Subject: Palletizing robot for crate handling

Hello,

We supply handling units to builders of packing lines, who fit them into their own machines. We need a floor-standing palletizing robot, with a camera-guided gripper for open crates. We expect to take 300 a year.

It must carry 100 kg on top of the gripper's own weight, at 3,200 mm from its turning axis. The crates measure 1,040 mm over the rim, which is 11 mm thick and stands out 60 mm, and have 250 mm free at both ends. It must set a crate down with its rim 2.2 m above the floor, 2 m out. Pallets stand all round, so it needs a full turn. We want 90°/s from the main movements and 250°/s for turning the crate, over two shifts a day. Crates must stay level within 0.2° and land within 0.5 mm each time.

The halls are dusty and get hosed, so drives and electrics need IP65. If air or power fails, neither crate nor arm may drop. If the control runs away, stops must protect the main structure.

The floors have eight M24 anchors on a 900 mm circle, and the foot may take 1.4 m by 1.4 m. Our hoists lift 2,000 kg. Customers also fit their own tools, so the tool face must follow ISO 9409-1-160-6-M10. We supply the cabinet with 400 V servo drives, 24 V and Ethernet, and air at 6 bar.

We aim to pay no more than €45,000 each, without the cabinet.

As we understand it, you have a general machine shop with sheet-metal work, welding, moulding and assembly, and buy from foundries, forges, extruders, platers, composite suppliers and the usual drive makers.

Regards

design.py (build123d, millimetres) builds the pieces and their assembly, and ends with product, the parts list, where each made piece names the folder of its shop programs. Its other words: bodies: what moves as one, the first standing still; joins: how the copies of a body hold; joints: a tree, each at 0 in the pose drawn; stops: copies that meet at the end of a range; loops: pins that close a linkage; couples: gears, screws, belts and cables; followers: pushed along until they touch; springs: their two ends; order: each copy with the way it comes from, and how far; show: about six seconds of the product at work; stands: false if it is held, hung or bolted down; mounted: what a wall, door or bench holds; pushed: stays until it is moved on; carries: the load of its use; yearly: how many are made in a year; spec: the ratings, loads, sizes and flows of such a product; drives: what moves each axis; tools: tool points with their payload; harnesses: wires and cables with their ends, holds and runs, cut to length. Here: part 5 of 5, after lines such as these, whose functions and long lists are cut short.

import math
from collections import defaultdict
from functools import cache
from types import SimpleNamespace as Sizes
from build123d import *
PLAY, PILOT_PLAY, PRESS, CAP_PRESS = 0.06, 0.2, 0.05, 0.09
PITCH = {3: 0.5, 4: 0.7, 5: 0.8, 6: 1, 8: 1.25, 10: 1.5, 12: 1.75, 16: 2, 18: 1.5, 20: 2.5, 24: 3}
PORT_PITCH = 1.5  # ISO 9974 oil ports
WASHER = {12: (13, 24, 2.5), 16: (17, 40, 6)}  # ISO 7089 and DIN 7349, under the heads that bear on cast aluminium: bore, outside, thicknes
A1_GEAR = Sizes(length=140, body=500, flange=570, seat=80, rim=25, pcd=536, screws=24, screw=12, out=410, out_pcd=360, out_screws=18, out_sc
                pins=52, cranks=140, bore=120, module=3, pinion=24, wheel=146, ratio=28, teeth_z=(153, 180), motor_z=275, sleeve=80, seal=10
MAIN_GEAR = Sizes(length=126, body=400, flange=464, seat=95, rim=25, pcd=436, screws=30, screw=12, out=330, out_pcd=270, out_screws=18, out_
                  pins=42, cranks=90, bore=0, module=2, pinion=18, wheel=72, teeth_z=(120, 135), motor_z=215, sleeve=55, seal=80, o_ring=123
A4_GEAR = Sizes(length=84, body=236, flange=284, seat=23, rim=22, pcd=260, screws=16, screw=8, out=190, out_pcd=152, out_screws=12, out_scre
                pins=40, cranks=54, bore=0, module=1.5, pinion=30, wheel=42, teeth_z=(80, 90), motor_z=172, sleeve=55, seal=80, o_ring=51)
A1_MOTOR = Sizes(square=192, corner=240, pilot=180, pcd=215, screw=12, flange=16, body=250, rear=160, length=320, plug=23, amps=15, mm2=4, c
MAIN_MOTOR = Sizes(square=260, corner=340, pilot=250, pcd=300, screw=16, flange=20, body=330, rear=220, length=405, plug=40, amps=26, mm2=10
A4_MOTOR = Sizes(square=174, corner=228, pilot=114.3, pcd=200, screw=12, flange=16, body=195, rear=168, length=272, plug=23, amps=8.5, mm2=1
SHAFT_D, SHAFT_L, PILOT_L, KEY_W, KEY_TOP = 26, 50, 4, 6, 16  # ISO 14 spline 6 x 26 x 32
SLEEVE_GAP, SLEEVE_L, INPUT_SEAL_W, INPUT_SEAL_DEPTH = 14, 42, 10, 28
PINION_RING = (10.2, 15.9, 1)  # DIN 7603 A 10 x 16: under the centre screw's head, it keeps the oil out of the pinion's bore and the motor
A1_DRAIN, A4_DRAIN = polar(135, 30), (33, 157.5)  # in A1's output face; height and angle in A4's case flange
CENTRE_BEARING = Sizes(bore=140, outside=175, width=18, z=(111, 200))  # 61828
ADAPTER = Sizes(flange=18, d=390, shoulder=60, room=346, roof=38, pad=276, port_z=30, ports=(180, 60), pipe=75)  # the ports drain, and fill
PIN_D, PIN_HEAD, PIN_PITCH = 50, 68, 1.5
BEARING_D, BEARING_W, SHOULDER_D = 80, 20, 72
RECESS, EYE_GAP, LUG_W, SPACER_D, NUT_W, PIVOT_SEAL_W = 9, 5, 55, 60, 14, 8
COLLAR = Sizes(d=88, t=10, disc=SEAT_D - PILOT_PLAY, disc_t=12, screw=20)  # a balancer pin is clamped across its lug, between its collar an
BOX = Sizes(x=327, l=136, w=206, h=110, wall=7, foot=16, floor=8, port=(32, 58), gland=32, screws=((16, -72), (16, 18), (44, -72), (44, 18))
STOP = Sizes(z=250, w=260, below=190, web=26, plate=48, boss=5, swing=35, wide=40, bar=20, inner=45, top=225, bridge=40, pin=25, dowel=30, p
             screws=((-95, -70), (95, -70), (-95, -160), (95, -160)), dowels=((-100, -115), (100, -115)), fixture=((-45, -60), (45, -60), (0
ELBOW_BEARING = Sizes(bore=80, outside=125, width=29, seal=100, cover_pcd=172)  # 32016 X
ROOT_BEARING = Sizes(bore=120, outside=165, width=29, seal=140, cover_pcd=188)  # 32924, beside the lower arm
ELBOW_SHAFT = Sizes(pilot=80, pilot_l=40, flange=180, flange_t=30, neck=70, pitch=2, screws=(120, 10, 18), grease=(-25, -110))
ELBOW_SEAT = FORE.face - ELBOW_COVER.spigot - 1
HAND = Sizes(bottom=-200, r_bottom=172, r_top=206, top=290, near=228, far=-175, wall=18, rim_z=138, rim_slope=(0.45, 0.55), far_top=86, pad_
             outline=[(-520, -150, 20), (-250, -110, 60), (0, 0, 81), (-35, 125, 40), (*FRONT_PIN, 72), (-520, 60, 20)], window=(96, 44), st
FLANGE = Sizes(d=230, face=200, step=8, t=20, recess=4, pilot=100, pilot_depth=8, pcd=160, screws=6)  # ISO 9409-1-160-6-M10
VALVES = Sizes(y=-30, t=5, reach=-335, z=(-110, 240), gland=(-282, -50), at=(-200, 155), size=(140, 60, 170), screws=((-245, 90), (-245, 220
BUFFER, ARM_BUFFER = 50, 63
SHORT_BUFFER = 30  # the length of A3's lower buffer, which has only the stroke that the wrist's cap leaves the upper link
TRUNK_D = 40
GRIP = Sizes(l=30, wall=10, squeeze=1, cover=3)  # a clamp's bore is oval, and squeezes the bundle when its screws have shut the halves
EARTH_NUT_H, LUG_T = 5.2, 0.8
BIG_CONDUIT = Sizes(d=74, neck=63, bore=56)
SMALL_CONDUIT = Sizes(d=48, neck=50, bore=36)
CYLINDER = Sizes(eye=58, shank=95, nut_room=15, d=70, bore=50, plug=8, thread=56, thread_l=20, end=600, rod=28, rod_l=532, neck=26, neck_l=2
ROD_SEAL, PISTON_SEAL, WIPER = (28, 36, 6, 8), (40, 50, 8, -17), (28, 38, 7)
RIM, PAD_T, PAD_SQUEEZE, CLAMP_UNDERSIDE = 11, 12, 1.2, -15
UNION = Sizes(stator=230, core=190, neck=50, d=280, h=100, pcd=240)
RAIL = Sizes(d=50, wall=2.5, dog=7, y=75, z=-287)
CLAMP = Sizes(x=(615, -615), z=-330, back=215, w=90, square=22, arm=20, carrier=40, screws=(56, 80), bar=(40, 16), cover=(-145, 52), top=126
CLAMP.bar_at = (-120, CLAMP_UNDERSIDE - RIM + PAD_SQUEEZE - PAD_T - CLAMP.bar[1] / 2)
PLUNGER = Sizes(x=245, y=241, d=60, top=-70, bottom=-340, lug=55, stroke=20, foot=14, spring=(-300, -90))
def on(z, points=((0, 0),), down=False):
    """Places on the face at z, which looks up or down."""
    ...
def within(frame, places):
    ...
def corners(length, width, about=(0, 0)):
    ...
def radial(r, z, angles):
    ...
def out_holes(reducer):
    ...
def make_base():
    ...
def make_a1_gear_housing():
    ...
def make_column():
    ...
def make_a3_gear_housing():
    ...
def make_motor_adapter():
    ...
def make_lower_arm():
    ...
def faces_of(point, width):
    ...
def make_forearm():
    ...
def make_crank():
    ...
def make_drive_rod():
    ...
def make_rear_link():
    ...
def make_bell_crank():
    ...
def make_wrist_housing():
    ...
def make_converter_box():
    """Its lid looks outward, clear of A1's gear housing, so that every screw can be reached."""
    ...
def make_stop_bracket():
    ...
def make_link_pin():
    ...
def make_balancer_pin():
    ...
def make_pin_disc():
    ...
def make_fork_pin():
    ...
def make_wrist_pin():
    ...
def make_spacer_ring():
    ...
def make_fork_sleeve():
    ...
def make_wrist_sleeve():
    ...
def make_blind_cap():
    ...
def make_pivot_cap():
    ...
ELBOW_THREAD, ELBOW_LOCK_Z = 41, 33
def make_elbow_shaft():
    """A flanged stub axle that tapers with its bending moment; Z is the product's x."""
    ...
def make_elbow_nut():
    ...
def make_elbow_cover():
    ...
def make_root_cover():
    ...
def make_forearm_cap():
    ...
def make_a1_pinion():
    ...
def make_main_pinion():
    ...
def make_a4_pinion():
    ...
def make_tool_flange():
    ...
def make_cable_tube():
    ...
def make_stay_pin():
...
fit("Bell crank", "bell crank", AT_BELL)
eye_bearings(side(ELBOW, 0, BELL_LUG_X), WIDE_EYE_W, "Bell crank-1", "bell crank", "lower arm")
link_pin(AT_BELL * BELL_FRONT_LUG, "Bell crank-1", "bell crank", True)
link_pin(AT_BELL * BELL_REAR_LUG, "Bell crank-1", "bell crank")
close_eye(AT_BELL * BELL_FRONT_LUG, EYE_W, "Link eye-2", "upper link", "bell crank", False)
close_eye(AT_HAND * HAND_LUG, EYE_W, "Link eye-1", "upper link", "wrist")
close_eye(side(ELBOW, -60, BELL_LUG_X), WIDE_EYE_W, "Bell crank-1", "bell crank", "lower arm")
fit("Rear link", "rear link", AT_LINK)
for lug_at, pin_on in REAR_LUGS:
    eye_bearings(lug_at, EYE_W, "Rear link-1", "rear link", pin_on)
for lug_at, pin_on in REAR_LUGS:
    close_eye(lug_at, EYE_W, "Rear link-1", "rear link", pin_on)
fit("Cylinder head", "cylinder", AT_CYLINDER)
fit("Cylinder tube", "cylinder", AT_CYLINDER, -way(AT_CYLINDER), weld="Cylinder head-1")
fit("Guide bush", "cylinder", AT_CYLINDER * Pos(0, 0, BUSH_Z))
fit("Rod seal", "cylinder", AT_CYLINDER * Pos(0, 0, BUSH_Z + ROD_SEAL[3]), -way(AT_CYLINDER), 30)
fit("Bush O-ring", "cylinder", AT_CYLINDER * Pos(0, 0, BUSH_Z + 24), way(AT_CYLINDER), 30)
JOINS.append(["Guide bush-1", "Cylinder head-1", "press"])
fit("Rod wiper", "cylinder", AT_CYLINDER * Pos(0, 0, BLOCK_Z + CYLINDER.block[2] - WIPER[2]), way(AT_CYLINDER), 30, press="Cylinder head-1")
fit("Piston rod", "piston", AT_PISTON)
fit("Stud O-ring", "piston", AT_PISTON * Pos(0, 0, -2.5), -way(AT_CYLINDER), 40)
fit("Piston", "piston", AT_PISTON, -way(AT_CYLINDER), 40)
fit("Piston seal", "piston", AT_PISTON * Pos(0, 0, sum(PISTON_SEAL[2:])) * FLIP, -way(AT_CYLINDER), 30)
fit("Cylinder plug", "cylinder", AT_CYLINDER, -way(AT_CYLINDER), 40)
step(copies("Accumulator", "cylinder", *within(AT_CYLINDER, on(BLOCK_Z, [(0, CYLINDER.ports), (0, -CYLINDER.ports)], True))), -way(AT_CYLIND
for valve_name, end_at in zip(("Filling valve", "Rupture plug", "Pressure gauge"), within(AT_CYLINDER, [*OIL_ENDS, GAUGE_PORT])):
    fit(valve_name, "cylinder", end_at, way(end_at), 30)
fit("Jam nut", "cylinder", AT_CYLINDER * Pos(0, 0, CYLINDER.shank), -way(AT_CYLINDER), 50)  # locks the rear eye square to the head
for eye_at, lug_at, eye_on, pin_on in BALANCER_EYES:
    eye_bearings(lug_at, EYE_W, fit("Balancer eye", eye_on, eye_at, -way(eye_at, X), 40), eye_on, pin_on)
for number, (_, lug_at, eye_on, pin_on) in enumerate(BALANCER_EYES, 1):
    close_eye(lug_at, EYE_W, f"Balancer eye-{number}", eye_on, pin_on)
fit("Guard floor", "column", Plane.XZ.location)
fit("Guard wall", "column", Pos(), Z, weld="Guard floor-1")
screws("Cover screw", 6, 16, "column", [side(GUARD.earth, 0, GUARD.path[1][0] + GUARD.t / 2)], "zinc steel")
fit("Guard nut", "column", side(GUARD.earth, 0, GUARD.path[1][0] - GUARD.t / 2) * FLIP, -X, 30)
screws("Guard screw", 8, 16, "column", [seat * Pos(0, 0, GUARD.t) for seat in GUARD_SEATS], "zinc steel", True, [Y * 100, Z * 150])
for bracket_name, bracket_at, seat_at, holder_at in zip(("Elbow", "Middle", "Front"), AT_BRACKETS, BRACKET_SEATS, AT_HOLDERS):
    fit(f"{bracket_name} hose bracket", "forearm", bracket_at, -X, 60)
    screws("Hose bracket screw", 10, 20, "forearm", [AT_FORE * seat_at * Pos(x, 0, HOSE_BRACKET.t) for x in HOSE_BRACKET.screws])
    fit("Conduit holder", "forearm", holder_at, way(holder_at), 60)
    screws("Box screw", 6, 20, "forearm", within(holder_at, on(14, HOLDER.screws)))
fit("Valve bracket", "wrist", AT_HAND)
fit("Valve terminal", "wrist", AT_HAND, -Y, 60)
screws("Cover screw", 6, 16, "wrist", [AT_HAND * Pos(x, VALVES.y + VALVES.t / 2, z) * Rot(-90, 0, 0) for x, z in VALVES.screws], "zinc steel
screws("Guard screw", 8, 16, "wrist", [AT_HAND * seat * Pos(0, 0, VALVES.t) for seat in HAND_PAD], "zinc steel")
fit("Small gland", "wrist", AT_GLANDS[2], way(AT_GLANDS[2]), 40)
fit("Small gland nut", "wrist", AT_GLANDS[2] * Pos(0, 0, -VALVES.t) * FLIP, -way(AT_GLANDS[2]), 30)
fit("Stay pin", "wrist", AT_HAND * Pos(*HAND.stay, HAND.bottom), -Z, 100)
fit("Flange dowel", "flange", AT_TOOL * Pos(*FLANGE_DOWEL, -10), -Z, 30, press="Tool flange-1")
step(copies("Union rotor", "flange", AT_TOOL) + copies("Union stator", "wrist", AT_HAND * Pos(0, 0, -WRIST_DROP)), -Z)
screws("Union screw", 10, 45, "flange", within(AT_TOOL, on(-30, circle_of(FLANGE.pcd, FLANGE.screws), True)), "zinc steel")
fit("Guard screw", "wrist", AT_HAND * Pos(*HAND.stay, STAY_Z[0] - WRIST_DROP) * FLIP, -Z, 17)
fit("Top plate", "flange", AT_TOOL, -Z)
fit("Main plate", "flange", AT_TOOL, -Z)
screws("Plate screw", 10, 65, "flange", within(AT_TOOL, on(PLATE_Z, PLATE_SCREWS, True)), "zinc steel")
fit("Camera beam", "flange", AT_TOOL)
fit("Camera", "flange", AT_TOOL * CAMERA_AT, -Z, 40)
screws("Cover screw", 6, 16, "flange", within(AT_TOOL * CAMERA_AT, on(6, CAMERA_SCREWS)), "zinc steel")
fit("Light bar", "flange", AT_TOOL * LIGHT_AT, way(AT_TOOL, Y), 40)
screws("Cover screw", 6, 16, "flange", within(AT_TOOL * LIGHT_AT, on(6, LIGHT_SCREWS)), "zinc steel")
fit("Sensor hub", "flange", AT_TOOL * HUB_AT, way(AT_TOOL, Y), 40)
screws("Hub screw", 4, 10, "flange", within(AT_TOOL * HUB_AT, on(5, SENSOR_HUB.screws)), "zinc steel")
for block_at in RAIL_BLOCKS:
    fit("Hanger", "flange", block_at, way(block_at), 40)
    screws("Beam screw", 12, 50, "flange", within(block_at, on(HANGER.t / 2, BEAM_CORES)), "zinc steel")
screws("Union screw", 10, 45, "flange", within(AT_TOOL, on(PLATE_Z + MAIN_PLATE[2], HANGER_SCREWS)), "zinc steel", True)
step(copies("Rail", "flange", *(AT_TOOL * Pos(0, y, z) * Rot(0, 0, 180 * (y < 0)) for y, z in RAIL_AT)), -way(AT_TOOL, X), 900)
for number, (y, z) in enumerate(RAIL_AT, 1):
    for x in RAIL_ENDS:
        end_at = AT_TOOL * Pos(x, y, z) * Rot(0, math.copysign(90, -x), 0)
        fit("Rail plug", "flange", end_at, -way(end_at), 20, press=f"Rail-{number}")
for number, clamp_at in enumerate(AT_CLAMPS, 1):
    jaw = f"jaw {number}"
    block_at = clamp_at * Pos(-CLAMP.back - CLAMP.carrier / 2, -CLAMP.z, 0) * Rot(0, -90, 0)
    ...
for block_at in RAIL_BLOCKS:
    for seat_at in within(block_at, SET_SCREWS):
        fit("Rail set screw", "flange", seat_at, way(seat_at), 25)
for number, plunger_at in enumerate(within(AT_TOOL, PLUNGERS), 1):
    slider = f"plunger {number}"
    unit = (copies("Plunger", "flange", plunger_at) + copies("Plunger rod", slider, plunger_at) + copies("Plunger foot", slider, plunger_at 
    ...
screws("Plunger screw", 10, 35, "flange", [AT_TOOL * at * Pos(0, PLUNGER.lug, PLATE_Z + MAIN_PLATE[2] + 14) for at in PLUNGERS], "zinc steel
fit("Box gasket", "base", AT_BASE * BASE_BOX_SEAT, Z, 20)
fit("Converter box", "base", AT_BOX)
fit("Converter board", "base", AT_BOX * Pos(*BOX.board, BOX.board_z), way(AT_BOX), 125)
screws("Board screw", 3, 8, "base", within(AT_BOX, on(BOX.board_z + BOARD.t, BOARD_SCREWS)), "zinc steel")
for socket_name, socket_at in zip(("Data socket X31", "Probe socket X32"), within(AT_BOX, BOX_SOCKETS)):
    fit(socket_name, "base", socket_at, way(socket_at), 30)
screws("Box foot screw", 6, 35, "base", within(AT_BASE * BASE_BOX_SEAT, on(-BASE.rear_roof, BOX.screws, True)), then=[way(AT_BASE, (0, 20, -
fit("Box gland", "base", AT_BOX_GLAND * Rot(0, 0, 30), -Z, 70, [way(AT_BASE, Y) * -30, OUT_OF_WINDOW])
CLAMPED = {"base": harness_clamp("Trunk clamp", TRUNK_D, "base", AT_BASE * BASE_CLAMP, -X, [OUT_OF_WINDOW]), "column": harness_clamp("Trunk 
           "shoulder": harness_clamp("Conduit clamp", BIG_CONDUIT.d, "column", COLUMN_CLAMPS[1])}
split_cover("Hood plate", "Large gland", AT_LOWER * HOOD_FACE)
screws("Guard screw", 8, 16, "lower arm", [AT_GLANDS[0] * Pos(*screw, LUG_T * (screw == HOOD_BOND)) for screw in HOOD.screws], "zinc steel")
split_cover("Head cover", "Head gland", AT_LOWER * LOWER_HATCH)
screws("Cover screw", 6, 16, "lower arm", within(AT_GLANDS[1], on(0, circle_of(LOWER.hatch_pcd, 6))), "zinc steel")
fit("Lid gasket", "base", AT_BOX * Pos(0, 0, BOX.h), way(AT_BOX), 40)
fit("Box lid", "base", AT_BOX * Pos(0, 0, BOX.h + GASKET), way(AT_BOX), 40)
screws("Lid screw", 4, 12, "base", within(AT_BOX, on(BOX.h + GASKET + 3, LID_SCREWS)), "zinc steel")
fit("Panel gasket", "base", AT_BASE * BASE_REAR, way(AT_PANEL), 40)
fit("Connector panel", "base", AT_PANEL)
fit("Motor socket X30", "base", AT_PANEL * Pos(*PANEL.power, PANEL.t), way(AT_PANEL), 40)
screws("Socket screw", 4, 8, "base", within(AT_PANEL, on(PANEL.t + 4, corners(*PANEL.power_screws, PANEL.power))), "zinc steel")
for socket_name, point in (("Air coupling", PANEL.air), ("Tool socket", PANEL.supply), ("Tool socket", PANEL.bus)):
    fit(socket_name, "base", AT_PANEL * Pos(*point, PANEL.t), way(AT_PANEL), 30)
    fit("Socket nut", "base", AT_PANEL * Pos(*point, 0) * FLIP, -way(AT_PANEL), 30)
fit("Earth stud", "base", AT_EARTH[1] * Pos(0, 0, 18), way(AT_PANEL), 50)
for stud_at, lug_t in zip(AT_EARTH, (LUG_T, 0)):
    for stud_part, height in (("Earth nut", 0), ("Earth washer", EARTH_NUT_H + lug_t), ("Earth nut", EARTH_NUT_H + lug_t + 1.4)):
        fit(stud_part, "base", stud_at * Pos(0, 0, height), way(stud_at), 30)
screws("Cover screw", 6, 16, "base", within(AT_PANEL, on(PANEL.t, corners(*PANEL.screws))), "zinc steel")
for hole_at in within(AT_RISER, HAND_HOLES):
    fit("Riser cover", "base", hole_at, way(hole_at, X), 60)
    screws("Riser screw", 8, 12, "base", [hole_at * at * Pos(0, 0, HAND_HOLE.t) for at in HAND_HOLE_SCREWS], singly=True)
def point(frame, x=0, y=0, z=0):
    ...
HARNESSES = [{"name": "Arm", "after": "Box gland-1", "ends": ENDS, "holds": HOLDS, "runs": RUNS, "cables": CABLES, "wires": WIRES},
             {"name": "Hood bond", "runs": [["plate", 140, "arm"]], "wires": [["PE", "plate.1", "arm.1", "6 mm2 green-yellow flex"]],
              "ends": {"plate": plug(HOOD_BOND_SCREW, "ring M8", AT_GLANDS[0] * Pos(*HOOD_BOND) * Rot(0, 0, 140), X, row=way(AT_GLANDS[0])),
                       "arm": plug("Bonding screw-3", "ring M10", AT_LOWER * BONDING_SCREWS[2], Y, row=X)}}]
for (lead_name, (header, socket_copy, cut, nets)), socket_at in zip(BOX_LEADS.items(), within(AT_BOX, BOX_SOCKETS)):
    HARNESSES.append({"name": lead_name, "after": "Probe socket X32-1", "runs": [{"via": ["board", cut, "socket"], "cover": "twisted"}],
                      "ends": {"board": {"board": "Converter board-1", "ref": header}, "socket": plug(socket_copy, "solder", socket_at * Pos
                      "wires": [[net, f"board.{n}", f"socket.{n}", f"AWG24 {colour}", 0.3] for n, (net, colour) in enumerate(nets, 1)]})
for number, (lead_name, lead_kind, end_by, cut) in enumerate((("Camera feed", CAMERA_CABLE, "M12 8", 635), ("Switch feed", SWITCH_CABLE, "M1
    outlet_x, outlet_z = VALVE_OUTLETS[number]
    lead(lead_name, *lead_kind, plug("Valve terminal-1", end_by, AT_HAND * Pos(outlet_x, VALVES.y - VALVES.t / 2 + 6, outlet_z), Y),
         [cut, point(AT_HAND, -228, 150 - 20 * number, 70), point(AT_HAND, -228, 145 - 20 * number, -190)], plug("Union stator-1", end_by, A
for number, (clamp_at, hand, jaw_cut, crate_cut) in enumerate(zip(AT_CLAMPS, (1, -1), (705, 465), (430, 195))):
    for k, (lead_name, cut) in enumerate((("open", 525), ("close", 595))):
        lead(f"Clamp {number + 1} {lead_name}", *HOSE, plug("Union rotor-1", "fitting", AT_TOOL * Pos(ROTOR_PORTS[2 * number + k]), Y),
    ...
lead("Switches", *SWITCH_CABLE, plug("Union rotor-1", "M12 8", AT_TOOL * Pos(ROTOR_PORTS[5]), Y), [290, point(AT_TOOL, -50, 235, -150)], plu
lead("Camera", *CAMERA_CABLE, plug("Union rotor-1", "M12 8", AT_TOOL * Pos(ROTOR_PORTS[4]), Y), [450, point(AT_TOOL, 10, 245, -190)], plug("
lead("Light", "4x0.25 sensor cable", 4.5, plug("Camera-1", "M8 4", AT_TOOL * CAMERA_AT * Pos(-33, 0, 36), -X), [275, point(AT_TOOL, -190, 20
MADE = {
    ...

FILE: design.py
    "Wrist pin": ("alloy steel 42CrMo4", "steel"),
    "Spacer ring": ("alloy steel 42CrMo4", "steel"),
    "Fork sleeve": ("alloy steel 42CrMo4", "steel"),
    "Wrist sleeve": ("alloy steel 42CrMo4", "steel"),
    "Blind cap": ("aluminium 6061-T6", ORANGE),
    "Pivot cap": ("aluminium 6061-T6", ORANGE),
    "Elbow shaft": ("alloy steel 42CrMo4", "steel"),
    "Elbow nut": ("steel C45", "blackened steel"),
    "Elbow cover": ("aluminium 6061-T6", "aluminium"),
    "Root cover": ("aluminium 6061-T6", "aluminium"),
    "Forearm cap": ("aluminium 6061-T6", BLACK),
    "A1 pinion": ("case-hardening steel 16MnCr5", "steel"),
    "Main pinion": ("case-hardening steel 16MnCr5", "steel"),
    "A4 pinion": ("case-hardening steel 16MnCr5", "steel"),
    "Tool flange": ("alloy steel 42CrMo4", ORANGE),
    "Cable tube": ("mild steel S235", "zinc steel"),
    "Stay pin": ("steel C45", "zinc steel"),
    "Cylinder plug": ("steel C45", BLACK),
    "Cylinder tube": ("structural steel S355", BLACK),
    "Piston rod": ("alloy steel 42CrMo4", "chrome"),
    "Piston": ("phosphor bronze", "bronze"),
    "Guide bush": ("phosphor bronze", "bronze"),
    "Cylinder head": ("structural steel S355", BLACK),
    "Gauge block": ("steel C45", "blackened steel"),
    "Balancer eye": ("aluminium 7075-T6", BLACK),
    "Link eye": ("aluminium 6061-T6", CARBON),
    "Stop lever": ("structural steel S355", "blackened steel"),
    "Stop pad": ("rubber NBR", "#8d8f94 rubber"),
    "Main plate": ("aluminium 6061-T6", "aluminium"),
    "Top plate": ("aluminium 6061-T6", "aluminium"),
    "Hanger": ("aluminium 6061-T6", "aluminium"),
    "Clamp carrier": ("aluminium 6061-T6", "aluminium"),
    "Rail": ("stainless steel 304", "stainless steel"),
    "Camera beam": ("aluminium 6063-T6", "aluminium"),
    "Clamp arm": ("aluminium 6061-T6", "#b3202a paint"),
    "Jaw bar": ("aluminium 6061-T6", "#b3202a paint"),
    "Hood plate": ("mild steel S235", BLACK),
    "Head cover": ("mild steel S235", ORANGE),
    "Connector panel": ("mild steel S235", "zinc steel"),
    "Box lid": ("aluminium 5052-H32", BLACK),
    "Guard wall": ("steel DC01", ORANGE),
    "Guard floor": ("steel DC01", ORANGE),
    "Elbow hose bracket": ("mild steel S235", BLACK),
    "Middle hose bracket": ("mild steel S235", BLACK),
    "Front hose bracket": ("mild steel S235", BLACK),
    "Valve bracket": ("mild steel S235", BLACK),
    "Base cable bracket": ("mild steel S235", "zinc steel"),
    "Column cable bracket": ("mild steel S235", BLACK),
    "Converter board": ("FR4", "green"),
    "Balancer pin": ("alloy steel 42CrMo4", "steel"),
    "Pin disc": ("steel C45", "zinc steel"),
    "Lid gasket": ("rubber NBR", "black rubber"),
    "Box gasket": ("rubber NBR", "black rubber"),
    "Panel gasket": ("rubber NBR", "black rubber"),
}


def thread(male, d, start, end, pitch=None):
    return {"male": male, "d": d, "pitch": pitch or PITCH[d], "from": start, "to": end}


def stem(d, length, pitch=None):
    return [thread(True, d, (0, 0, 0), (0, 0, -length), pitch)]


def tapped(d, places, depth, pitch=None):
    return [thread(False, d, at.position, (at * Pos(0, 0, -depth)).position, pitch) for at in places]


def buy(name, what, finish="steel", material="steel", **more):
    BOUGHT[name] = {"bought": what, "finish": finish, "material": material, **more}


for kind, gearing, reducer_name, motor_name in (
        ("A1", A1_GEAR, "hollow cycloidal reducer 4900 N m 28:1 with centre gear", "AC servomotor 400 V 4.4 kW 15 A, 28 N m to 1500 rpm, 3000 rpm at most, with 24 V brake and resolver"),
        ("Main", MAIN_GEAR, "cycloidal reducer 7000 N m 169:1, tilt 15 kN m rated and 30 momentary", "AC servomotor 400 V 7.5 kW 26 A, 48 N m to 1500 rpm, 3000 rpm at most, with 24 V brake and resolver"),
        ("A4", A4_GEAR, "cycloidal reducer 1000 N m 57:1", "AC servomotor 400 V 1.9 kW 8.5 A, 12 N m to 1500 rpm, 3000 rpm at most, with 24 V brake and resolver")):
    buy(f"{kind} reducer case", reducer_name, ORANGE)
    buy(f"{kind} reducer carrier", reducer_name, threads=tapped(gearing.out_screw, on(0, out_holes(gearing), True), 1.8 * gearing.out_screw))
    buy(f"{kind} reducer seal", reducer_name, "black rubber", "rubber FKM")
    for part_name in ("reducer bearing", "front cycloid disc", "rear cycloid disc", "crankshaft") + ("centre gear", "centre bearing") * (kind == "A1"):
        buy(f"{kind} {part_name}", reducer_name)
    BOUGHT[f"{kind} case O-ring"] = {"bought": f"ORING {gearing.body - 5}x3"}
    buy(f"{kind} motor housing", motor_name, BLACK, "aluminium")
    buy(f"{kind} motor rotor", motor_name, threads=tapped(10, on(-SHAFT_L, down=True), 28))
    buy(f"{kind} motor stator", motor_name, "copper")
    for part_name in ("bearing", "brake", "resolver", "socket"):
        buy(f"{kind} motor {part_name}", motor_name)
BOUGHT["Main power socket"] = dict(BOUGHT["Main motor socket"])
BOUGHT["A1 reducer carrier"]["threads"] += tapped(16, on(0, [A1_DRAIN], True), 16, PORT_PITCH)
BOUGHT["A4 reducer case"]["threads"] = tapped(10, [A4_DRAIN_SEAT], 15, 1)
# Catalogue masses, shared out among the parts: reducers 154, 102 and 20 kg, motors 26, 54 and 15 kg.
for part_name, kilograms in {"reducer case": (48, 33, 7), "reducer carrier": (50, 37, 7), "reducer bearing": (3, 2, 0.4), "front cycloid disc": (13, 9.5, 1.7), "rear cycloid disc": (13, 9.5, 1.7), "crankshaft": (2.5, 3, 0.6),
                             "motor housing": (6, 13, 3.6), "motor stator": (11, 25, 6), "motor rotor": (6, 12, 3), "motor brake": (2, 3, 1.4), "motor bearing": (0.37,) * 3, "motor resolver": (0.2,) * 3}.items():
    for kind, kg in zip(("A1", "Main", "A4"), kilograms):
        BOUGHT[f"{kind} {part_name}"]["grams"] = round(1000 * kg)
for seal_name, seal_size, compound in (("A1 input", "80x100x10", "FKM"), ("Input", "55x80x10", "FKM"), ("Tube", "120x150x12", "NBR"),
                                       ("Pivot", "60x80x8", "NBR"), ("Elbow", "100x125x12", "NBR"), ("Root", "140x165x12", "NBR")):
    buy(f"{seal_name} seal", f"radial shaft seal DIN 3760 {seal_size} {compound}", "black rubber", f"rubber {compound}")
for part_name in ("cone", "cup"):
    buy(f"Pivot bearing {part_name}", "tapered roller bearing 32010 X 50x80x20")
    buy(f"Elbow bearing {part_name}", "tapered roller bearing 32016 X 80x125x29")
    buy(f"Root bearing {part_name}", "tapered roller bearing 32924 120x165x29")
buy("Lock nut", "self-locking shaft nut with nylon insert GUK M50x1.5, 70x14", threads=tapped(PIN_D, on(NUT_W), NUT_W, PIN_PITCH))
buy("Grease nipple", "grease nipple DIN 71412 M6", "zinc steel", threads=stem(6, 5))
buy("Gauge cartridge", "mastering gauge cartridge M12 with sprung pin, 8 mm stroke, and cap", "zinc steel", threads=stem(12, 12))
buy("Oil plug", "magnetic oil plug M16x1.5 with sealing ring", "zinc steel", threads=stem(16, 12, PORT_PITCH))
buy("Drain plug", "magnetic oil plug M10x1 with sealing ring", "zinc steel", threads=stem(10, 12, 1))
buy("Pinion sealing ring", "copper sealing ring DIN 7603 A 10x16x1", "copper", "copper")
buy("Sight glass", "oil sight glass M16x1.5 with sealing ring", "nickel", "brass", threads=stem(16, 12, PORT_PITCH))
buy("Type plate", "self-adhesive blank type plate 125x70x0.5", "aluminium", "aluminium")
buy("Buffer", "polyurethane stop buffer 50x50 with M10 stud", "black rubber", "rubber", threads=stem(10, 20))
buy("Short buffer", f"polyurethane crash buffer 50x{SHORT_BUFFER} with M10 stud, 92 Shore A", "black rubber", "rubber", threads=stem(10, 20))
buy("Arm buffer", "polyurethane crash buffer 63x63 with M10 stud, 92 Shore A", "black rubber", "rubber", threads=stem(10, 20))
buy("Port plug", "magnetic oil plug M12x1.5 with sealing ring", ORANGE, threads=stem(12, 12, PORT_PITCH))
buy("Oil pipe", f"port extension M12x1.5 male to female, {ADAPTER.pipe} long, with sealing ring", "zinc steel", threads=stem(12, 12, PORT_PITCH) + tapped(12, on(ADAPTER.pipe), 14, PORT_PITCH))
buy("Diamond pin", "hardened and ground diamond dowel pin 20x50, shank s6")
buy("Washer M16", "hardened thick washer DIN 7349 17x40x6", ORANGE)
buy("Accumulator", "diaphragm accumulator 0.75 l 250 bar M18x1.5 with bonded seal", BLACK, threads=stem(18, 12))
buy("Filling valve", "hydraulic test and filling coupling M12x1.5 with bonded seal", "zinc steel", threads=stem(12, 12, PORT_PITCH))
buy("Rupture plug", "rupture disc plug 250 bar M12x1.5 with bonded seal", "zinc steel", threads=stem(12, 12, PORT_PITCH))
buy("Pressure gauge", "pressure gauge 40 mm 250 bar, rear M12x1.5 with bonded seal", "stainless steel", grams=90, threads=stem(12, 12, PORT_PITCH))
buy("Rod seal", "hydraulic U-cup rod seal 28x36, 400 bar", "blue rubber", "rubber PU")
buy("Piston seal", "hydraulic U-cup piston seal 50x40, 400 bar", "blue rubber", "rubber PU")
buy("Rod wiper", "metal-cased wiper 28x38x7", "blue rubber", "rubber PU")
buy("Upper link tube", "carbon-epoxy rectangular tube 100x60x4, 1180 long", CARBON, "carbon fibre", grams=2200)
buy("Stop pin", "hardened dowel pin ISO 8734 25x95")
buy("Stop dowel", "hardened dowel pin ISO 8734 30x90")
buy("Motor socket X30", "heavy-duty bulkhead connector size 24 B, six modules of 4 poles 830 V 40 A, PE and screen clamp frame, with flange gasket", "grey paint", "aluminium", grams=480)
buy("Data socket X31", "M23 panel socket 12 poles with O-ring", "nickel", "brass", grams=70, threads=stem(20, 13, 1.5))
buy("Probe socket X32", "M23 panel socket 6 poles with O-ring and cap", "nickel", "brass", grams=70, threads=stem(20, 13, 1.5))
buy("Box gland", "EMC cable gland M32x1.5 IP68 with slit insert for four screened cables", "nickel", "brass", grams=110, threads=stem(BOX.gland, 10, PORT_PITCH))
buy("Air coupling", "bulkhead air coupling M16x1.5 for 10 mm hose", "brass", "brass", threads=stem(16, 14, 1.5))
buy("Tool socket", "M12 bulkhead feed-through M16x1.5", "nickel", "brass", grams=35, threads=stem(16, 14, 1.5))
buy("Socket nut", "panel nut M16x1.5", "nickel", "brass", threads=tapped(16, on(5), 5, 1.5))
for clamp_name, clamp_d in (("Trunk clamp", TRUNK_D), ("Conduit clamp", BIG_CONDUIT.d)):
    buy(clamp_name, f"half of a ribbed clamp body DIN 3015, bore {clamp_d}", "black plastic", "PP")
    buy(f"{clamp_name} cover", f"cover plate for a clamp DIN 3015 of bore {clamp_d}", "zinc steel")
buy("Conduit holder", "split conduit holder NW36", "black plastic", "PA6")
for gland_name, conduit_size in (("Large gland", BIG_CONDUIT), ("Head gland", SMALL_CONDUIT)):
    buy(gland_name, f"half shell of a split swivel conduit gland NW{conduit_size.bore}", "black plastic", "PA6")
buy("Small gland", f"swivel conduit gland M{SMALL_CONDUIT.neck}x1.5", "black plastic", "PA6", threads=stem(SMALL_CONDUIT.neck, 14, 1.5))
buy("Small gland nut", f"gland nut M{SMALL_CONDUIT.neck}x1.5", "black plastic", "PA6", threads=tapped(SMALL_CONDUIT.neck, on(8), 8, 1.5))
buy("Valve terminal", "valve terminal 24 V 3 W with 5/2 double-solenoid valve, 8 inputs, Ethernet node and camera port", "aluminium", "aluminium", grams=2400,
    threads=tapped(6, [Pos(x, VALVES.y - VALVES.t / 2, z) * Rot(-90, 0, 0) for x, z in VALVES.screws], 14))
UNION_NAME = "rotary union with slip ring, 2 air ways and 16 poles, ISO 9409-160"
buy("Union stator", UNION_NAME, "aluminium", "aluminium", grams=2200)
buy("Union rotor", UNION_NAME, "aluminium", "aluminium", grams=10500, threads=tapped(10, on(-UNION.h, PLATE_SCREWS, True), 24))
CLAMP_NAME = "pneumatic toggle clamp cylinder, bore 63, 380 N m at 6 bar, with switches for locked and open"
buy("Power clamp", CLAMP_NAME, "aluminium", "aluminium", grams=6500, threads=tapped(8, within(Rot(0, 90, 0), on(-CLAMP.back, corners(*CLAMP.screws, (0, 50)), True)), 18) + tapped(4, within(VALVE_SEAT, on(0, VALVE_SCREWS)), 10))
buy("Check valve", "double pilot-operated check valve G1/8, flanged, with O-rings and manual release", BLACK, "aluminium", grams=150)
buy("Sensor hub", "passive sensor hub, four M8 ports to one M12 of 8 poles", "black plastic", "PA6", grams=80)
buy("Crate switch", "band clip for a 60 mm tube, with magnetic cylinder switch 24 V PNP and lead", "stainless steel", grams=30)
buy("Clamp shaft", CLAMP_NAME, threads=tapped(8, faces_of((0, 0), CLAMP.w + 2 * CLAMP.arm), 18))
buy("Pad sleeve", "flanged compression limiter M8, 12x8", "zinc steel")
buy("Rail plug", "ribbed insert for 50x2.5 tube", "black plastic", "LDPE")  # its ribs are 46 across until it is driven in
buy("Rail set screw", "set screw with dog point ISO 4028 M10x20", "blackened steel", threads=stem(10, 15))
buy("Jaw pad", f"cellular polyurethane pad 40x90x{PAD_T}, 550 kg/m3, 0.4 MPa at 10% squeeze", "black rubber", "rubber PU")
buy("Earth washer", "serrated lock washer DIN 6798 A 6.4", "zinc steel")
for part_name, look, stuff in (("Plunger", "aluminium", "aluminium"), ("Plunger rod", "steel", "steel"), ("Plunger spring", "steel", "spring steel"), ("Plunger foot", "black rubber", "rubber")):
    buy(part_name, "sprung hold-down unit 60x270 with rubber pad and switch magnet, stroke 20, spring 2.5x24 free length 215", look, stuff)
buy("Camera", "smart camera 24 V 5 W with lens and light output", BLACK, "aluminium", grams=520)
buy("Light bar", "LED bar light 24 V 12 W", BLACK, "aluminium", grams=600)
O_RINGS = {"Stud": (16, 3), "Bush": (43, 3), "Tube": (115, 3), "Column": (652, 5)}
BOUGHT.update({f"{name} O-ring": {"bought": f"ORING {inside}x{cord}"} for name, (inside, cord) in O_RINGS.items()})
BOUGHT.update({"Base pin": {"bought": "ISO2338 20x50"}, "Flange dowel": {"bought": "ISO2338 10x24"},
               "Base washer": {"bought": "ISO7089 M24"}, "Base bolt": {"bought": "ISO4017 M24x60", "finish": "zinc steel"}, "Nut set screw": {"bought": "ISO4026 M8x25"}, "Pin set screw": {"bought": "ISO4026 M8x8"},
               "Pin bolt": {"bought": "ISO4017 M20x45", "finish": "zinc steel"}, "Washer M12": {"bought": "ISO7089 M12", "finish": ORANGE},
               "Jam nut": {"bought": "ISO4035 M20"}, "Shaft washer": {"bought": "ISO7089 M16"}, "Guard nut": {"bought": "ISO4032 M6"}, "Earth stud": {"bought": "ROD M6x40"}, "Earth nut": {"bought": "ISO4032 M6"}})

PIECES = {name: {"folder": name.lower().replace(" ", "_"), "material": material, "finish": finish} for name, (material, finish) in MADE.items()} | BOUGHT


def along_z(male, d, z0, z1, pitch=None):
    return thread(male, d, (0, 0, z0), (0, 0, z1), pitch)

for piece_name, planned in {
    "Elbow shaft": [along_z(True, ELBOW_BEARING.bore, ELBOW_SEAT + 2, ELBOW_SEAT + ELBOW_THREAD, ELBOW_SHAFT.pitch)],
    "Elbow nut": [along_z(False, ELBOW_BEARING.bore, 0, ELBOW_THREAD, ELBOW_SHAFT.pitch)],
    "Cylinder plug": [along_z(True, 20, CYLINDER.shank - 28, PLUG_Z - 5), along_z(True, CYLINDER.thread, TUBE_START + 4, TUBE_START + CYLINDER.thread_l, 2)],
    "Cylinder tube": [along_z(False, CYLINDER.thread, TUBE_START, TUBE_START + CYLINDER.thread_l, 2)],
    "Piston rod": [along_z(True, 20, -28, -5), along_z(True, 20, CYLINDER.rod_l + 5, CYLINDER.rod_l + 28)],
    "Piston": [along_z(False, 20, -5, -CYLINDER.piston)],
    "Stay pin": [along_z(True, 10, 3, 18)],
    "Wrist housing": tapped(10, on(HAND.bottom, [HAND.stay], True), 20),
    "Balancer eye": tapped(20, radial(CYLINDER.shank, 0, (0,)), 32),
}.items():
    PIECES[piece_name]["threads"] = planned


def placed(name, shape=None):
    shape = cap_screw(*SCREWS[name]) if shape is None else shape
    return [at * shape for at in PLACES[name]]


if __name__ == "__main__":
    assembly = Compound(children=[
        *placed("Riser shell", make_riser_shell()),  # Riser shell
        *placed("Riser ring", make_riser_ring()),  # Riser ring
        *placed("Riser plate", make_riser_plate()),  # Riser plate
        *placed("Base floor", make_base_floor()),  # Base floor
        *placed("Riser cover", make_riser_cover()),  # Riser cover
        *placed("Base", make_base()),  # Base
        *placed("A1 gear housing", make_a1_gear_housing()),  # A1 gear housing
        *placed("Column", make_column()),  # Column
        *placed("A3 gear housing", make_a3_gear_housing()),  # A3 gear housing
        *placed("Motor adapter", make_motor_adapter()),  # Motor adapter
        *placed("Lower arm", make_lower_arm()),  # Lower arm
        *placed("Forearm", make_forearm()),  # Forearm
        *placed("Crank", make_crank()),  # Crank
        *placed("Drive rod", make_drive_rod()),  # Drive rod
        *placed("Rear link", make_rear_link()),  # Rear link
        *placed("Bell crank", make_bell_crank()),  # Bell crank
        *placed("Wrist housing", make_wrist_housing()),  # Wrist housing
        *placed("Converter box", make_converter_box()),  # Converter box
        *placed("Stop bracket", make_stop_bracket()),  # Stop bracket
        *placed("Link pin", make_link_pin()),  # Link pin
        *placed("Fork pin", make_fork_pin()),  # Fork pin
        *placed("Wrist pin", make_wrist_pin()),  # Wrist pin
        *placed("Spacer ring", make_spacer_ring()),  # Spacer ring
        *placed("Fork sleeve", make_fork_sleeve()),  # Fork sleeve
        *placed("Wrist sleeve", make_wrist_sleeve()),  # Wrist sleeve
        *placed("Blind cap", make_blind_cap()),  # Blind cap
        *placed("Pivot cap", make_pivot_cap()),  # Pivot cap
        *placed("Elbow shaft", make_elbow_shaft()),  # Elbow shaft
        *placed("Elbow nut", make_elbow_nut()),  # Elbow nut
        *placed("Elbow cover", make_elbow_cover()),  # Elbow cover
        *placed("Root cover", make_root_cover()),  # Root cover
        *placed("Forearm cap", make_forearm_cap()),  # Forearm cap
        *placed("A1 pinion", make_a1_pinion()),  # A1 pinion
        *placed("Main pinion", make_main_pinion()),  # Main pinion
        *placed("A4 pinion", make_a4_pinion()),  # A4 pinion
        *placed("Tool flange", make_tool_flange()),  # Tool flange
        *placed("Cable tube", make_cable_tube()),  # Cable tube
        *placed("Stay pin", make_stay_pin()),  # Stay pin
        *placed("Cylinder plug", make_cylinder_plug()),  # Cylinder plug
        *placed("Cylinder tube", make_cylinder_tube()),  # Cylinder tube
        *placed("Piston rod", make_piston_rod()),  # Piston rod
        *placed("Piston", make_piston()),  # Piston
        *placed("Guide bush", make_guide_bush()),  # Guide bush
        *placed("Cylinder head", make_cylinder_head()),  # Cylinder head
        *placed("Gauge block", make_gauge_block()),  # Gauge block
        *placed("Balancer eye", make_balancer_eye()),  # Balancer eye
        *placed("Link eye", make_link_eye()),  # Link eye
        *placed("Stop lever", make_stop_lever()),  # Stop lever
        *placed("Stop pad", make_stop_pad()),  # Stop pad
        *placed("Main plate", make_main_plate()),  # Main plate
        *placed("Top plate", make_top_plate()),  # Top plate
        *placed("Hanger", make_hanger()),  # Hanger
        *placed("Clamp carrier", make_clamp_carrier()),  # Clamp carrier
        *placed("Rail", make_rail()),  # Rail
        *placed("Camera beam", make_camera_beam()),  # Camera beam
        *placed("Clamp arm", make_clamp_arm()),  # Clamp arm
        *placed("Jaw bar", make_jaw_bar()),  # Jaw bar
        *placed("Hood plate", make_hood_plate()),  # Hood plate
        *placed("Head cover", make_head_cover()),  # Head cover
        *placed("Connector panel", make_connector_panel()),  # Connector panel
        *placed("Box lid", make_box_lid()),  # Box lid
        *placed("Guard wall", make_guard_wall()),  # Guard wall
        *placed("Guard floor", make_guard_floor()),  # Guard floor
        *placed("Elbow hose bracket", make_elbow_hose_bracket()),  # Elbow hose bracket
        *placed("Middle hose bracket", make_middle_hose_bracket()),  # Middle hose bracket
        *placed("Front hose bracket", make_front_hose_bracket()),  # Front hose bracket
        *placed("Valve bracket", make_valve_bracket()),  # Valve bracket
        *placed("Base cable bracket", make_base_cable_bracket()),  # Base cable bracket
        *placed("Column cable bracket", make_column_cable_bracket()),  # Column cable bracket
        *placed("Converter board", make_converter_board()),  # Converter board
        *placed("Balancer pin", make_balancer_pin()),  # Balancer pin
        *placed("Pin disc", make_pin_disc()),  # Pin disc
        *placed("Lid gasket", make_lid_gasket()),  # Lid gasket
        *placed("Box gasket", make_box_gasket()),  # Box gasket
        *placed("Panel gasket", make_panel_gasket()),  # Panel gasket
        *placed("A1 reducer case", reducer_case(A1_GEAR)),  # A1 reducer case
        *placed("A1 reducer carrier", reducer_carrier(A1_GEAR)),  # A1 reducer carrier
        *placed("A1 reducer bearing", main_bearing(A1_GEAR)),  # A1 reducer bearing
        *placed("A1 reducer seal", output_seal(A1_GEAR)),  # A1 reducer seal
        *placed("A1 front cycloid disc", cycloid_disc(A1_GEAR, 1)),  # A1 front cycloid disc
        *placed("A1 rear cycloid disc", cycloid_disc(A1_GEAR, -1)),  # A1 rear cycloid disc
        *placed("A1 crankshaft", crankshaft(A1_GEAR)),  # A1 crankshaft
        *placed("A1 case O-ring", o_ring(A1_GEAR.body - 5, 3)),  # A1 case O-ring
        *placed("A1 motor housing", motor_housing(A1_MOTOR)),  # A1 motor housing
        *placed("A1 motor stator", motor_stator(A1_MOTOR)),  # A1 motor stator
        *placed("A1 motor rotor", motor_rotor(A1_MOTOR)),  # A1 motor rotor
        *placed("A1 motor bearing", ring(40, 80, 18)),  # A1 motor bearing
        *placed("A1 motor brake", ring(40.4, 120, 34)),  # A1 motor brake
        *placed("A1 motor resolver", ring(20.6, 70, 18)),  # A1 motor resolver
        *placed("A1 motor socket", angle_socket(23)),  # A1 motor socket
        *placed("Main reducer case", reducer_case(MAIN_GEAR)),  # Main reducer case
        *placed("Main reducer carrier", reducer_carrier(MAIN_GEAR)),  # Main reducer carrier
        *placed("Main reducer bearing", main_bearing(MAIN_GEAR)),  # Main reducer bearing
        *placed("Main reducer seal", output_seal(MAIN_GEAR)),  # Main reducer seal
        *placed("Main front cycloid disc", cycloid_disc(MAIN_GEAR, 1)),  # Main front cycloid disc
        *placed("Main rear cycloid disc", cycloid_disc(MAIN_GEAR, -1)),  # Main rear cycloid disc
        *placed("Main crankshaft", crankshaft(MAIN_GEAR)),  # Main crankshaft
        *placed("Main case O-ring", o_ring(MAIN_GEAR.body - 5, 3)),  # Main case O-ring
        *placed("Main motor housing", motor_housing(MAIN_MOTOR)),  # Main motor housing
        *placed("Main motor stator", motor_stator(MAIN_MOTOR)),  # Main motor stator
        *placed("Main motor rotor", motor_rotor(MAIN_MOTOR)),  # Main motor rotor
        *placed("Main motor bearing", ring(40, 80, 18)),  # Main motor bearing
        *placed("Main motor brake", ring(40.4, 120, 34)),  # Main motor brake
        *placed("Main motor resolver", ring(20.6, 70, 18)),  # Main motor resolver
        *placed("Main motor socket", angle_socket(23)),  # Main motor socket
        *placed("Main power socket", angle_socket(MAIN_MOTOR.plug)),  # Main power socket
        *placed("A4 reducer case", reducer_case(A4_GEAR)),  # A4 reducer case
        *placed("A4 reducer carrier", reducer_carrier(A4_GEAR)),  # A4 reducer carrier
        *placed("A4 reducer bearing", main_bearing(A4_GEAR)),  # A4 reducer bearing
        *placed("A4 reducer seal", output_seal(A4_GEAR)),  # A4 reducer seal
        *placed("A4 front cycloid disc", cycloid_disc(A4_GEAR, 1)),  # A4 front cycloid disc
        *placed("A4 rear cycloid disc", cycloid_disc(A4_GEAR, -1)),  # A4 rear cycloid disc
        *placed("A4 crankshaft", crankshaft(A4_GEAR)),  # A4 crankshaft
        *placed("A4 case O-ring", o_ring(A4_GEAR.body - 5, 3)),  # A4 case O-ring
        *placed("A4 motor housing", motor_housing(A4_MOTOR)),  # A4 motor housing
        *placed("A4 motor stator", motor_stator(A4_MOTOR)),  # A4 motor stator
        *placed("A4 motor rotor", motor_rotor(A4_MOTOR)),  # A4 motor rotor
        *placed("A4 motor bearing", ring(40, 80, 18)),  # A4 motor bearing
        *placed("A4 motor brake", ring(40.4, 120, 34)),  # A4 motor brake
        *placed("A4 motor resolver", ring(20.6, 70, 18)),  # A4 motor resolver
        *placed("A4 motor socket", angle_socket(23)),  # A4 motor socket
        *placed("A1 centre gear", centre_gear()),  # A1 centre gear
        *placed("A1 centre bearing", ring(CENTRE_BEARING.bore + PLAY, CENTRE_BEARING.outside, CENTRE_BEARING.width)),  # A1 centre bearing
        *placed("A1 input seal", lip_seal(A1_GEAR.sleeve, A1_GEAR.seal, INPUT_SEAL_W)),  # A1 input seal
        *placed("Input seal", lip_seal(MAIN_GEAR.sleeve, MAIN_GEAR.seal, INPUT_SEAL_W)),  # Input seal
        *placed("Pinion sealing ring", ring(*PINION_RING)),  # Pinion sealing ring
        *placed("Tube seal", lip_seal(A1_GEAR.bore, 150, 12)),  # Tube seal
        *placed("Pivot bearing cone", taper_ring(PIN_D, BEARING_D, BEARING_W, False)),  # Pivot bearing cone
        *placed("Pivot bearing cup", taper_ring(PIN_D, BEARING_D, BEARING_W, True)),  # Pivot bearing cup
        *placed("Pivot seal", lip_seal(SPACER_D, BEARING_D, PIVOT_SEAL_W)),  # Pivot seal
        *placed("Lock nut", lock_nut()),  # Lock nut
        *placed("Elbow bearing cone", taper_ring(ELBOW_BEARING.bore, ELBOW_BEARING.outside, ELBOW_BEARING.width, False)),  # Elbow bearing cone
        *placed("Elbow bearing cup", taper_ring(ELBOW_BEARING.bore, ELBOW_BEARING.outside, ELBOW_BEARING.width, True)),  # Elbow bearing cup
        *placed("Elbow seal", lip_seal(ELBOW_BEARING.seal, ELBOW_BEARING.outside, 12)),  # Elbow seal
        *placed("Root bearing cone", taper_ring(ROOT_BEARING.bore, ROOT_BEARING.outside, ROOT_BEARING.width, False)),  # Root bearing cone
        *placed("Root bearing cup", taper_ring(ROOT_BEARING.bore, ROOT_BEARING.outside, ROOT_BEARING.width, True)),  # Root bearing cup
        *placed("Root seal", lip_seal(ROOT_BEARING.seal, ROOT_BEARING.outside, 12)),  # Root seal
        *placed("Shaft washer", ring(17, 30, 3)),  # Shaft washer
        *placed("Grease nipple", fitting(6, 5, 9, 6.5, 14)),  # Grease nipple
        *placed("Gauge cartridge", gauge_cartridge()),  # Gauge cartridge
        *placed("Oil plug", oil_plug(16)),  # Oil plug
        *placed("Drain plug", oil_plug(10)),  # Drain plug
        *placed("Sight glass", fitting(16, 12, 22, 18, 24)),  # Sight glass

        *placed("Type plate", type_plate()),  # Type plate
        *placed("Buffer", buffer(BUFFER, BUFFER)),  # Buffer
        *placed("Short buffer", buffer(BUFFER, SHORT_BUFFER)),  # Short buffer
        *placed("Arm buffer", buffer(ARM_BUFFER, ARM_BUFFER)),  # Arm buffer
        *placed("Port plug", oil_plug(12)),  # Port plug
        *placed("Oil pipe", oil_pipe()),  # Oil pipe
        *placed("Washer M12", ring(*WASHER[12])),  # Washer M12
        *placed("Washer M16", ring(*WASHER[16])),  # Washer M16
        *placed("Pin bolt", hex_screw(COLLAR.screw, 45, 30, 12.5)),  # Pin bolt
        *placed("Accumulator", accumulator()),  # Accumulator
        *placed("Filling valve", fitting(12, 12, 17, 14, 30)),  # Filling valve
        *placed("Rupture plug", oil_plug(12)),  # Rupture plug
        *placed("Pressure gauge", pressure_gauge()),  # Pressure gauge
        *placed("Jam nut", hex_nut(20, 30, 10)),  # Jam nut
        *placed("Rod wiper", lip_seal(*WIPER)),  # Rod wiper
        *placed("Rod seal", u_cup(*ROD_SEAL[:3])),  # Rod seal
        *placed("Piston seal", u_cup(*PISTON_SEAL[:3])),  # Piston seal
        *placed("Upper link tube", carbon_tube()),  # Upper link tube
        *placed("Base pin", ring(0, 20, 50)),  # Base pin
        *placed("Diamond pin", diamond_pin()),  # Diamond pin
        *placed("Base washer", ring(25, 44, 4)),  # Base washer
        *placed("Base bolt", hex_screw(24, 60, 36, 15)),  # Base bolt
        *placed("Stop pin", dowel(STOP.pin, 95)),  # Stop pin
        *placed("Stop dowel", dowel(STOP.dowel, 90)),  # Stop dowel
        *placed("Nut set screw", set_screw(8, 25)),  # Nut set screw
        *placed("Pin set screw", set_screw(8, 8)),  # Pin set screw
        *placed("Motor socket X30", power_socket()),  # Motor socket X30
        *placed("Data socket X31", fitting(20, 13, 27, 23, 26)),  # Data socket X31
        *placed("Probe socket X32", fitting(20, 13, 27, 23, 22)),  # Probe socket X32
        *placed("Box gland", fitting(BOX.gland, 10, 36, 34, 30, 17)),  # Box gland
        *placed("Air coupling", fitting(16, 14, 20, 16, 30, 6)),  # Air coupling
        *placed("Tool socket", fitting(16, 14, 20, 12, 18)),  # Tool socket
        *placed("Socket nut", hex_nut(16, 20, 5)),  # Socket nut
        *placed("Earth stud", threaded_rod(6, 40)),  # Earth stud
        *placed("Earth washer", ring(6.4, 11, 1.4)),  # Earth washer
        *placed("Earth nut", hex_nut(6, 10, EARTH_NUT_H)),  # Earth nut
        *placed("Guard nut", hex_nut(6, 10, EARTH_NUT_H)),  # Guard nut
        *placed("Trunk clamp", clamp_half(TRUNK_D)),  # Trunk clamp
        *placed("Trunk clamp cover", clamp_plate(TRUNK_D, GRIP.cover)),  # Trunk clamp cover
        *placed("Conduit clamp", clamp_half(BIG_CONDUIT.d)),  # Conduit clamp
        *placed("Conduit clamp cover", clamp_plate(BIG_CONDUIT.d, GRIP.cover)),  # Conduit clamp cover
        *placed("Conduit holder", conduit_holder()),  # Conduit holder
        *placed("Large gland", gland_half(BIG_CONDUIT)),  # Large gland
        *placed("Head gland", gland_half(SMALL_CONDUIT)),  # Head gland
        *placed("Small gland", gland(SMALL_CONDUIT)),  # Small gland
        *placed("Small gland nut", hex_nut(SMALL_CONDUIT.neck, 58, 8)),  # Small gland nut
        *placed("Valve terminal", valve_terminal()),  # Valve terminal
        *placed("Flange dowel", ring(0, 10, 24)),  # Flange dowel
        *placed("Union stator", union_stator()),  # Union stator
        *placed("Union rotor", union_rotor()),  # Union rotor
        *placed("Power clamp", clamp_body()),  # Power clamp
        *placed("Clamp shaft", clamp_shaft()),  # Clamp shaft
        *placed("Jaw pad", jaw_pad()),  # Jaw pad
        *placed("Check valve", check_valve()),  # Check valve
        *placed("Sensor hub", sensor_hub()),  # Sensor hub
        *placed("Crate switch", crate_switch()),  # Crate switch
        *placed("Rail set screw", set_screw(10, 20, 5)),  # Rail set screw
        *placed("Plunger", plunger_body()),  # Plunger
        *placed("Plunger rod", plunger_rod()),  # Plunger rod
        *placed("Plunger spring", plunger_spring()),  # Plunger spring
        *placed("Plunger foot", ring(0, 42, PLUNGER.foot)),  # Plunger foot
        *placed("Camera", camera()),  # Camera
        *placed("Light bar", light_bar()),  # Light bar
        *placed("Rail plug", ring(0, RAIL.d - 2 * RAIL.wall, 15)),  # Rail plug
        *placed("Pad sleeve", flanged_sleeve()),  # Pad sleeve
        *placed("Stud O-ring", o_ring(*O_RINGS["Stud"])),  # Stud O-ring
        *placed("Bush O-ring", o_ring(*O_RINGS["Bush"])),  # Bush O-ring
        *placed("Tube O-ring", o_ring(*O_RINGS["Tube"])),  # Tube O-ring
        *placed("Column O-ring", o_ring(*O_RINGS["Column"])),  # Column O-ring
        *placed("A1 case screw"),  # A1 case screw
        *placed("Ring screw"),  # Ring screw
        *placed("Carrier screw"),  # Carrier screw
        *placed("Clamp screw"),  # Clamp screw
        *placed("Bracket screw"),  # Bracket screw
        *placed("A1 pinion screw"),  # A1 pinion screw
        *placed("A1 motor screw"),  # A1 motor screw
        *placed("Stop screw"),  # Stop screw
        *placed("Bonding screw"),  # Bonding screw
        *placed("Riser screw"),  # Riser screw
        *placed("Gauge block screw"),  # Gauge block screw
        *placed("Socket screw"),  # Socket screw
        *placed("Cover screw"),  # Cover screw
        *placed("Case screw"),  # Case screw
        *placed("Shaft screw"),  # Shaft screw
        *placed("Main pinion screw"),  # Main pinion screw
        *placed("Main motor screw"),  # Main motor screw
        *placed("Crank screw"),  # Crank screw
        *placed("Elbow cover screw"),  # Elbow cover screw
        *placed("A4 case screw"),  # A4 case screw
        *placed("Flange screw"),  # Flange screw
        *placed("A4 pinion screw"),  # A4 pinion screw
        *placed("A4 motor screw"),  # A4 motor screw
        *placed("Guard screw"),  # Guard screw
        *placed("Hose bracket screw"),  # Hose bracket screw
        *placed("Box screw"),  # Box screw
        *placed("Union screw"),  # Union screw
        *placed("Plate screw"),  # Plate screw
        *placed("Beam screw"),  # Beam screw
        *placed("Carrier block screw"),  # Carrier block screw
        *placed("Plunger screw"),  # Plunger screw
        *placed("Board screw"),  # Board screw
        *placed("Lid screw"),  # Lid screw
        *placed("A3 case screw"),  # A3 case screw
        *placed("Housing screw"),  # Housing screw
        *placed("Trunk clamp screw"),  # Trunk clamp screw
        *placed("Conduit clamp screw"),  # Conduit clamp screw
        *placed("Box foot screw"),  # Box foot screw
        *placed("Hub screw"),  # Hub screw
        *placed("Valve screw"),  # Valve screw
    ])

product = {
    "name": "Four-axis palletizing robot, 100 kg, 3200 mm, on a riser, with vision gripper",
    "yearly": 300,
    "pieces": PIECES,
    "bodies": BODIES,
    "joins": JOINS,
    "joints": JOINTS,
    "loops": LOOPS,
    "couples": COUPLES,
    "followers": [{"joint": "trailing stop", "between": ["Stop lever-1", "Column-1"], "pushed": True}],
    "stops": STOPS,
    "springs": SPRINGS,
    # Rated: the motor's torque x the ratio (170, 169, 169, 57) x 0.8, without end up to half the speed; from there it falls at constant power. Speed: 3000 rpm / the ratio.
    # Within the controller's limits, weight and payload ask at most 6000 N m of A2, before its balancer, and 4100 N m of A3.
    "drives": [{"joint": "A1", "by": AXES["A1"].by, "rated": 3650, "peak": 9000, "speed": 105, "brake": True},
               {"joint": "A2", "by": AXES["A2"].by, "rated": 6450, "peak": 14000, "speed": 105, "brake": True},
               {"joint": "A3", "by": AXES["A3"].by, "rated": 6450, "peak": 14000, "speed": 105, "brake": True},
               {"joint": "A4", "by": AXES["A4"].by, "rated": 540, "peak": 1400, "speed": 300, "brake": True},
               *({"joint": f"jaw {n}", "by": [f"Power clamp-{n}", f"Clamp shaft-{n}"], "rated": 380, "peak": 380, "speed": 120, "brake": True} for n in (1, 2))],
    "tools": [{"on": "Tool flange-1", "at": AT_TOOL.position, "payload_kg": 100}],
    "harnesses": HARNESSES,
    "order": ORDER,
    "show": [{"move": {"A2": 28, "A3": 22, "A4": -63, "jaw 1": 80, "jaw 2": 80}, "seconds": 1.3},
             {"move": {"jaw 1": 0, "jaw 2": 0}, "seconds": 0.7},
             {"move": {"A2": -8, "A3": -20}, "seconds": 1},
             {"move": {"A1": 100, "A2": 42, "A3": -8, "A4": 117}, "seconds": 1.6},
             {"move": {"jaw 1": 80, "jaw 2": 80}, "seconds": 0.7},
             {"move": {"A1": 0, "A2": 0, "A3": 0, "A4": 0, "jaw 1": 0, "jaw 2": 0}, "seconds": 1.6}],
    "stands": False,
    "mounted": ["Riser ring-1"],  # by floor anchors, which belong to the site
    "carries": [{"on": ["Tool flange-1"], "newtons": 981}],
    "spec": {"grams": 1200000 + 310000 + 80000,
             "mates": [["Tool flange-1", f"PCD {FLANGE.pcd}"]],
             "loads": [{"in": "Cylinder tube-1", "bar": 160}],
             "flows": [{"of": "oil", "bar": 160, "in": point(AT_CYLINDER, 0, CYLINDER.ports, BUSH_Z - 8), "out": point(AT_CYLINDER, 0, -CYLINDER.ports, BUSH_Z - 8), "bore": 8}]},
}
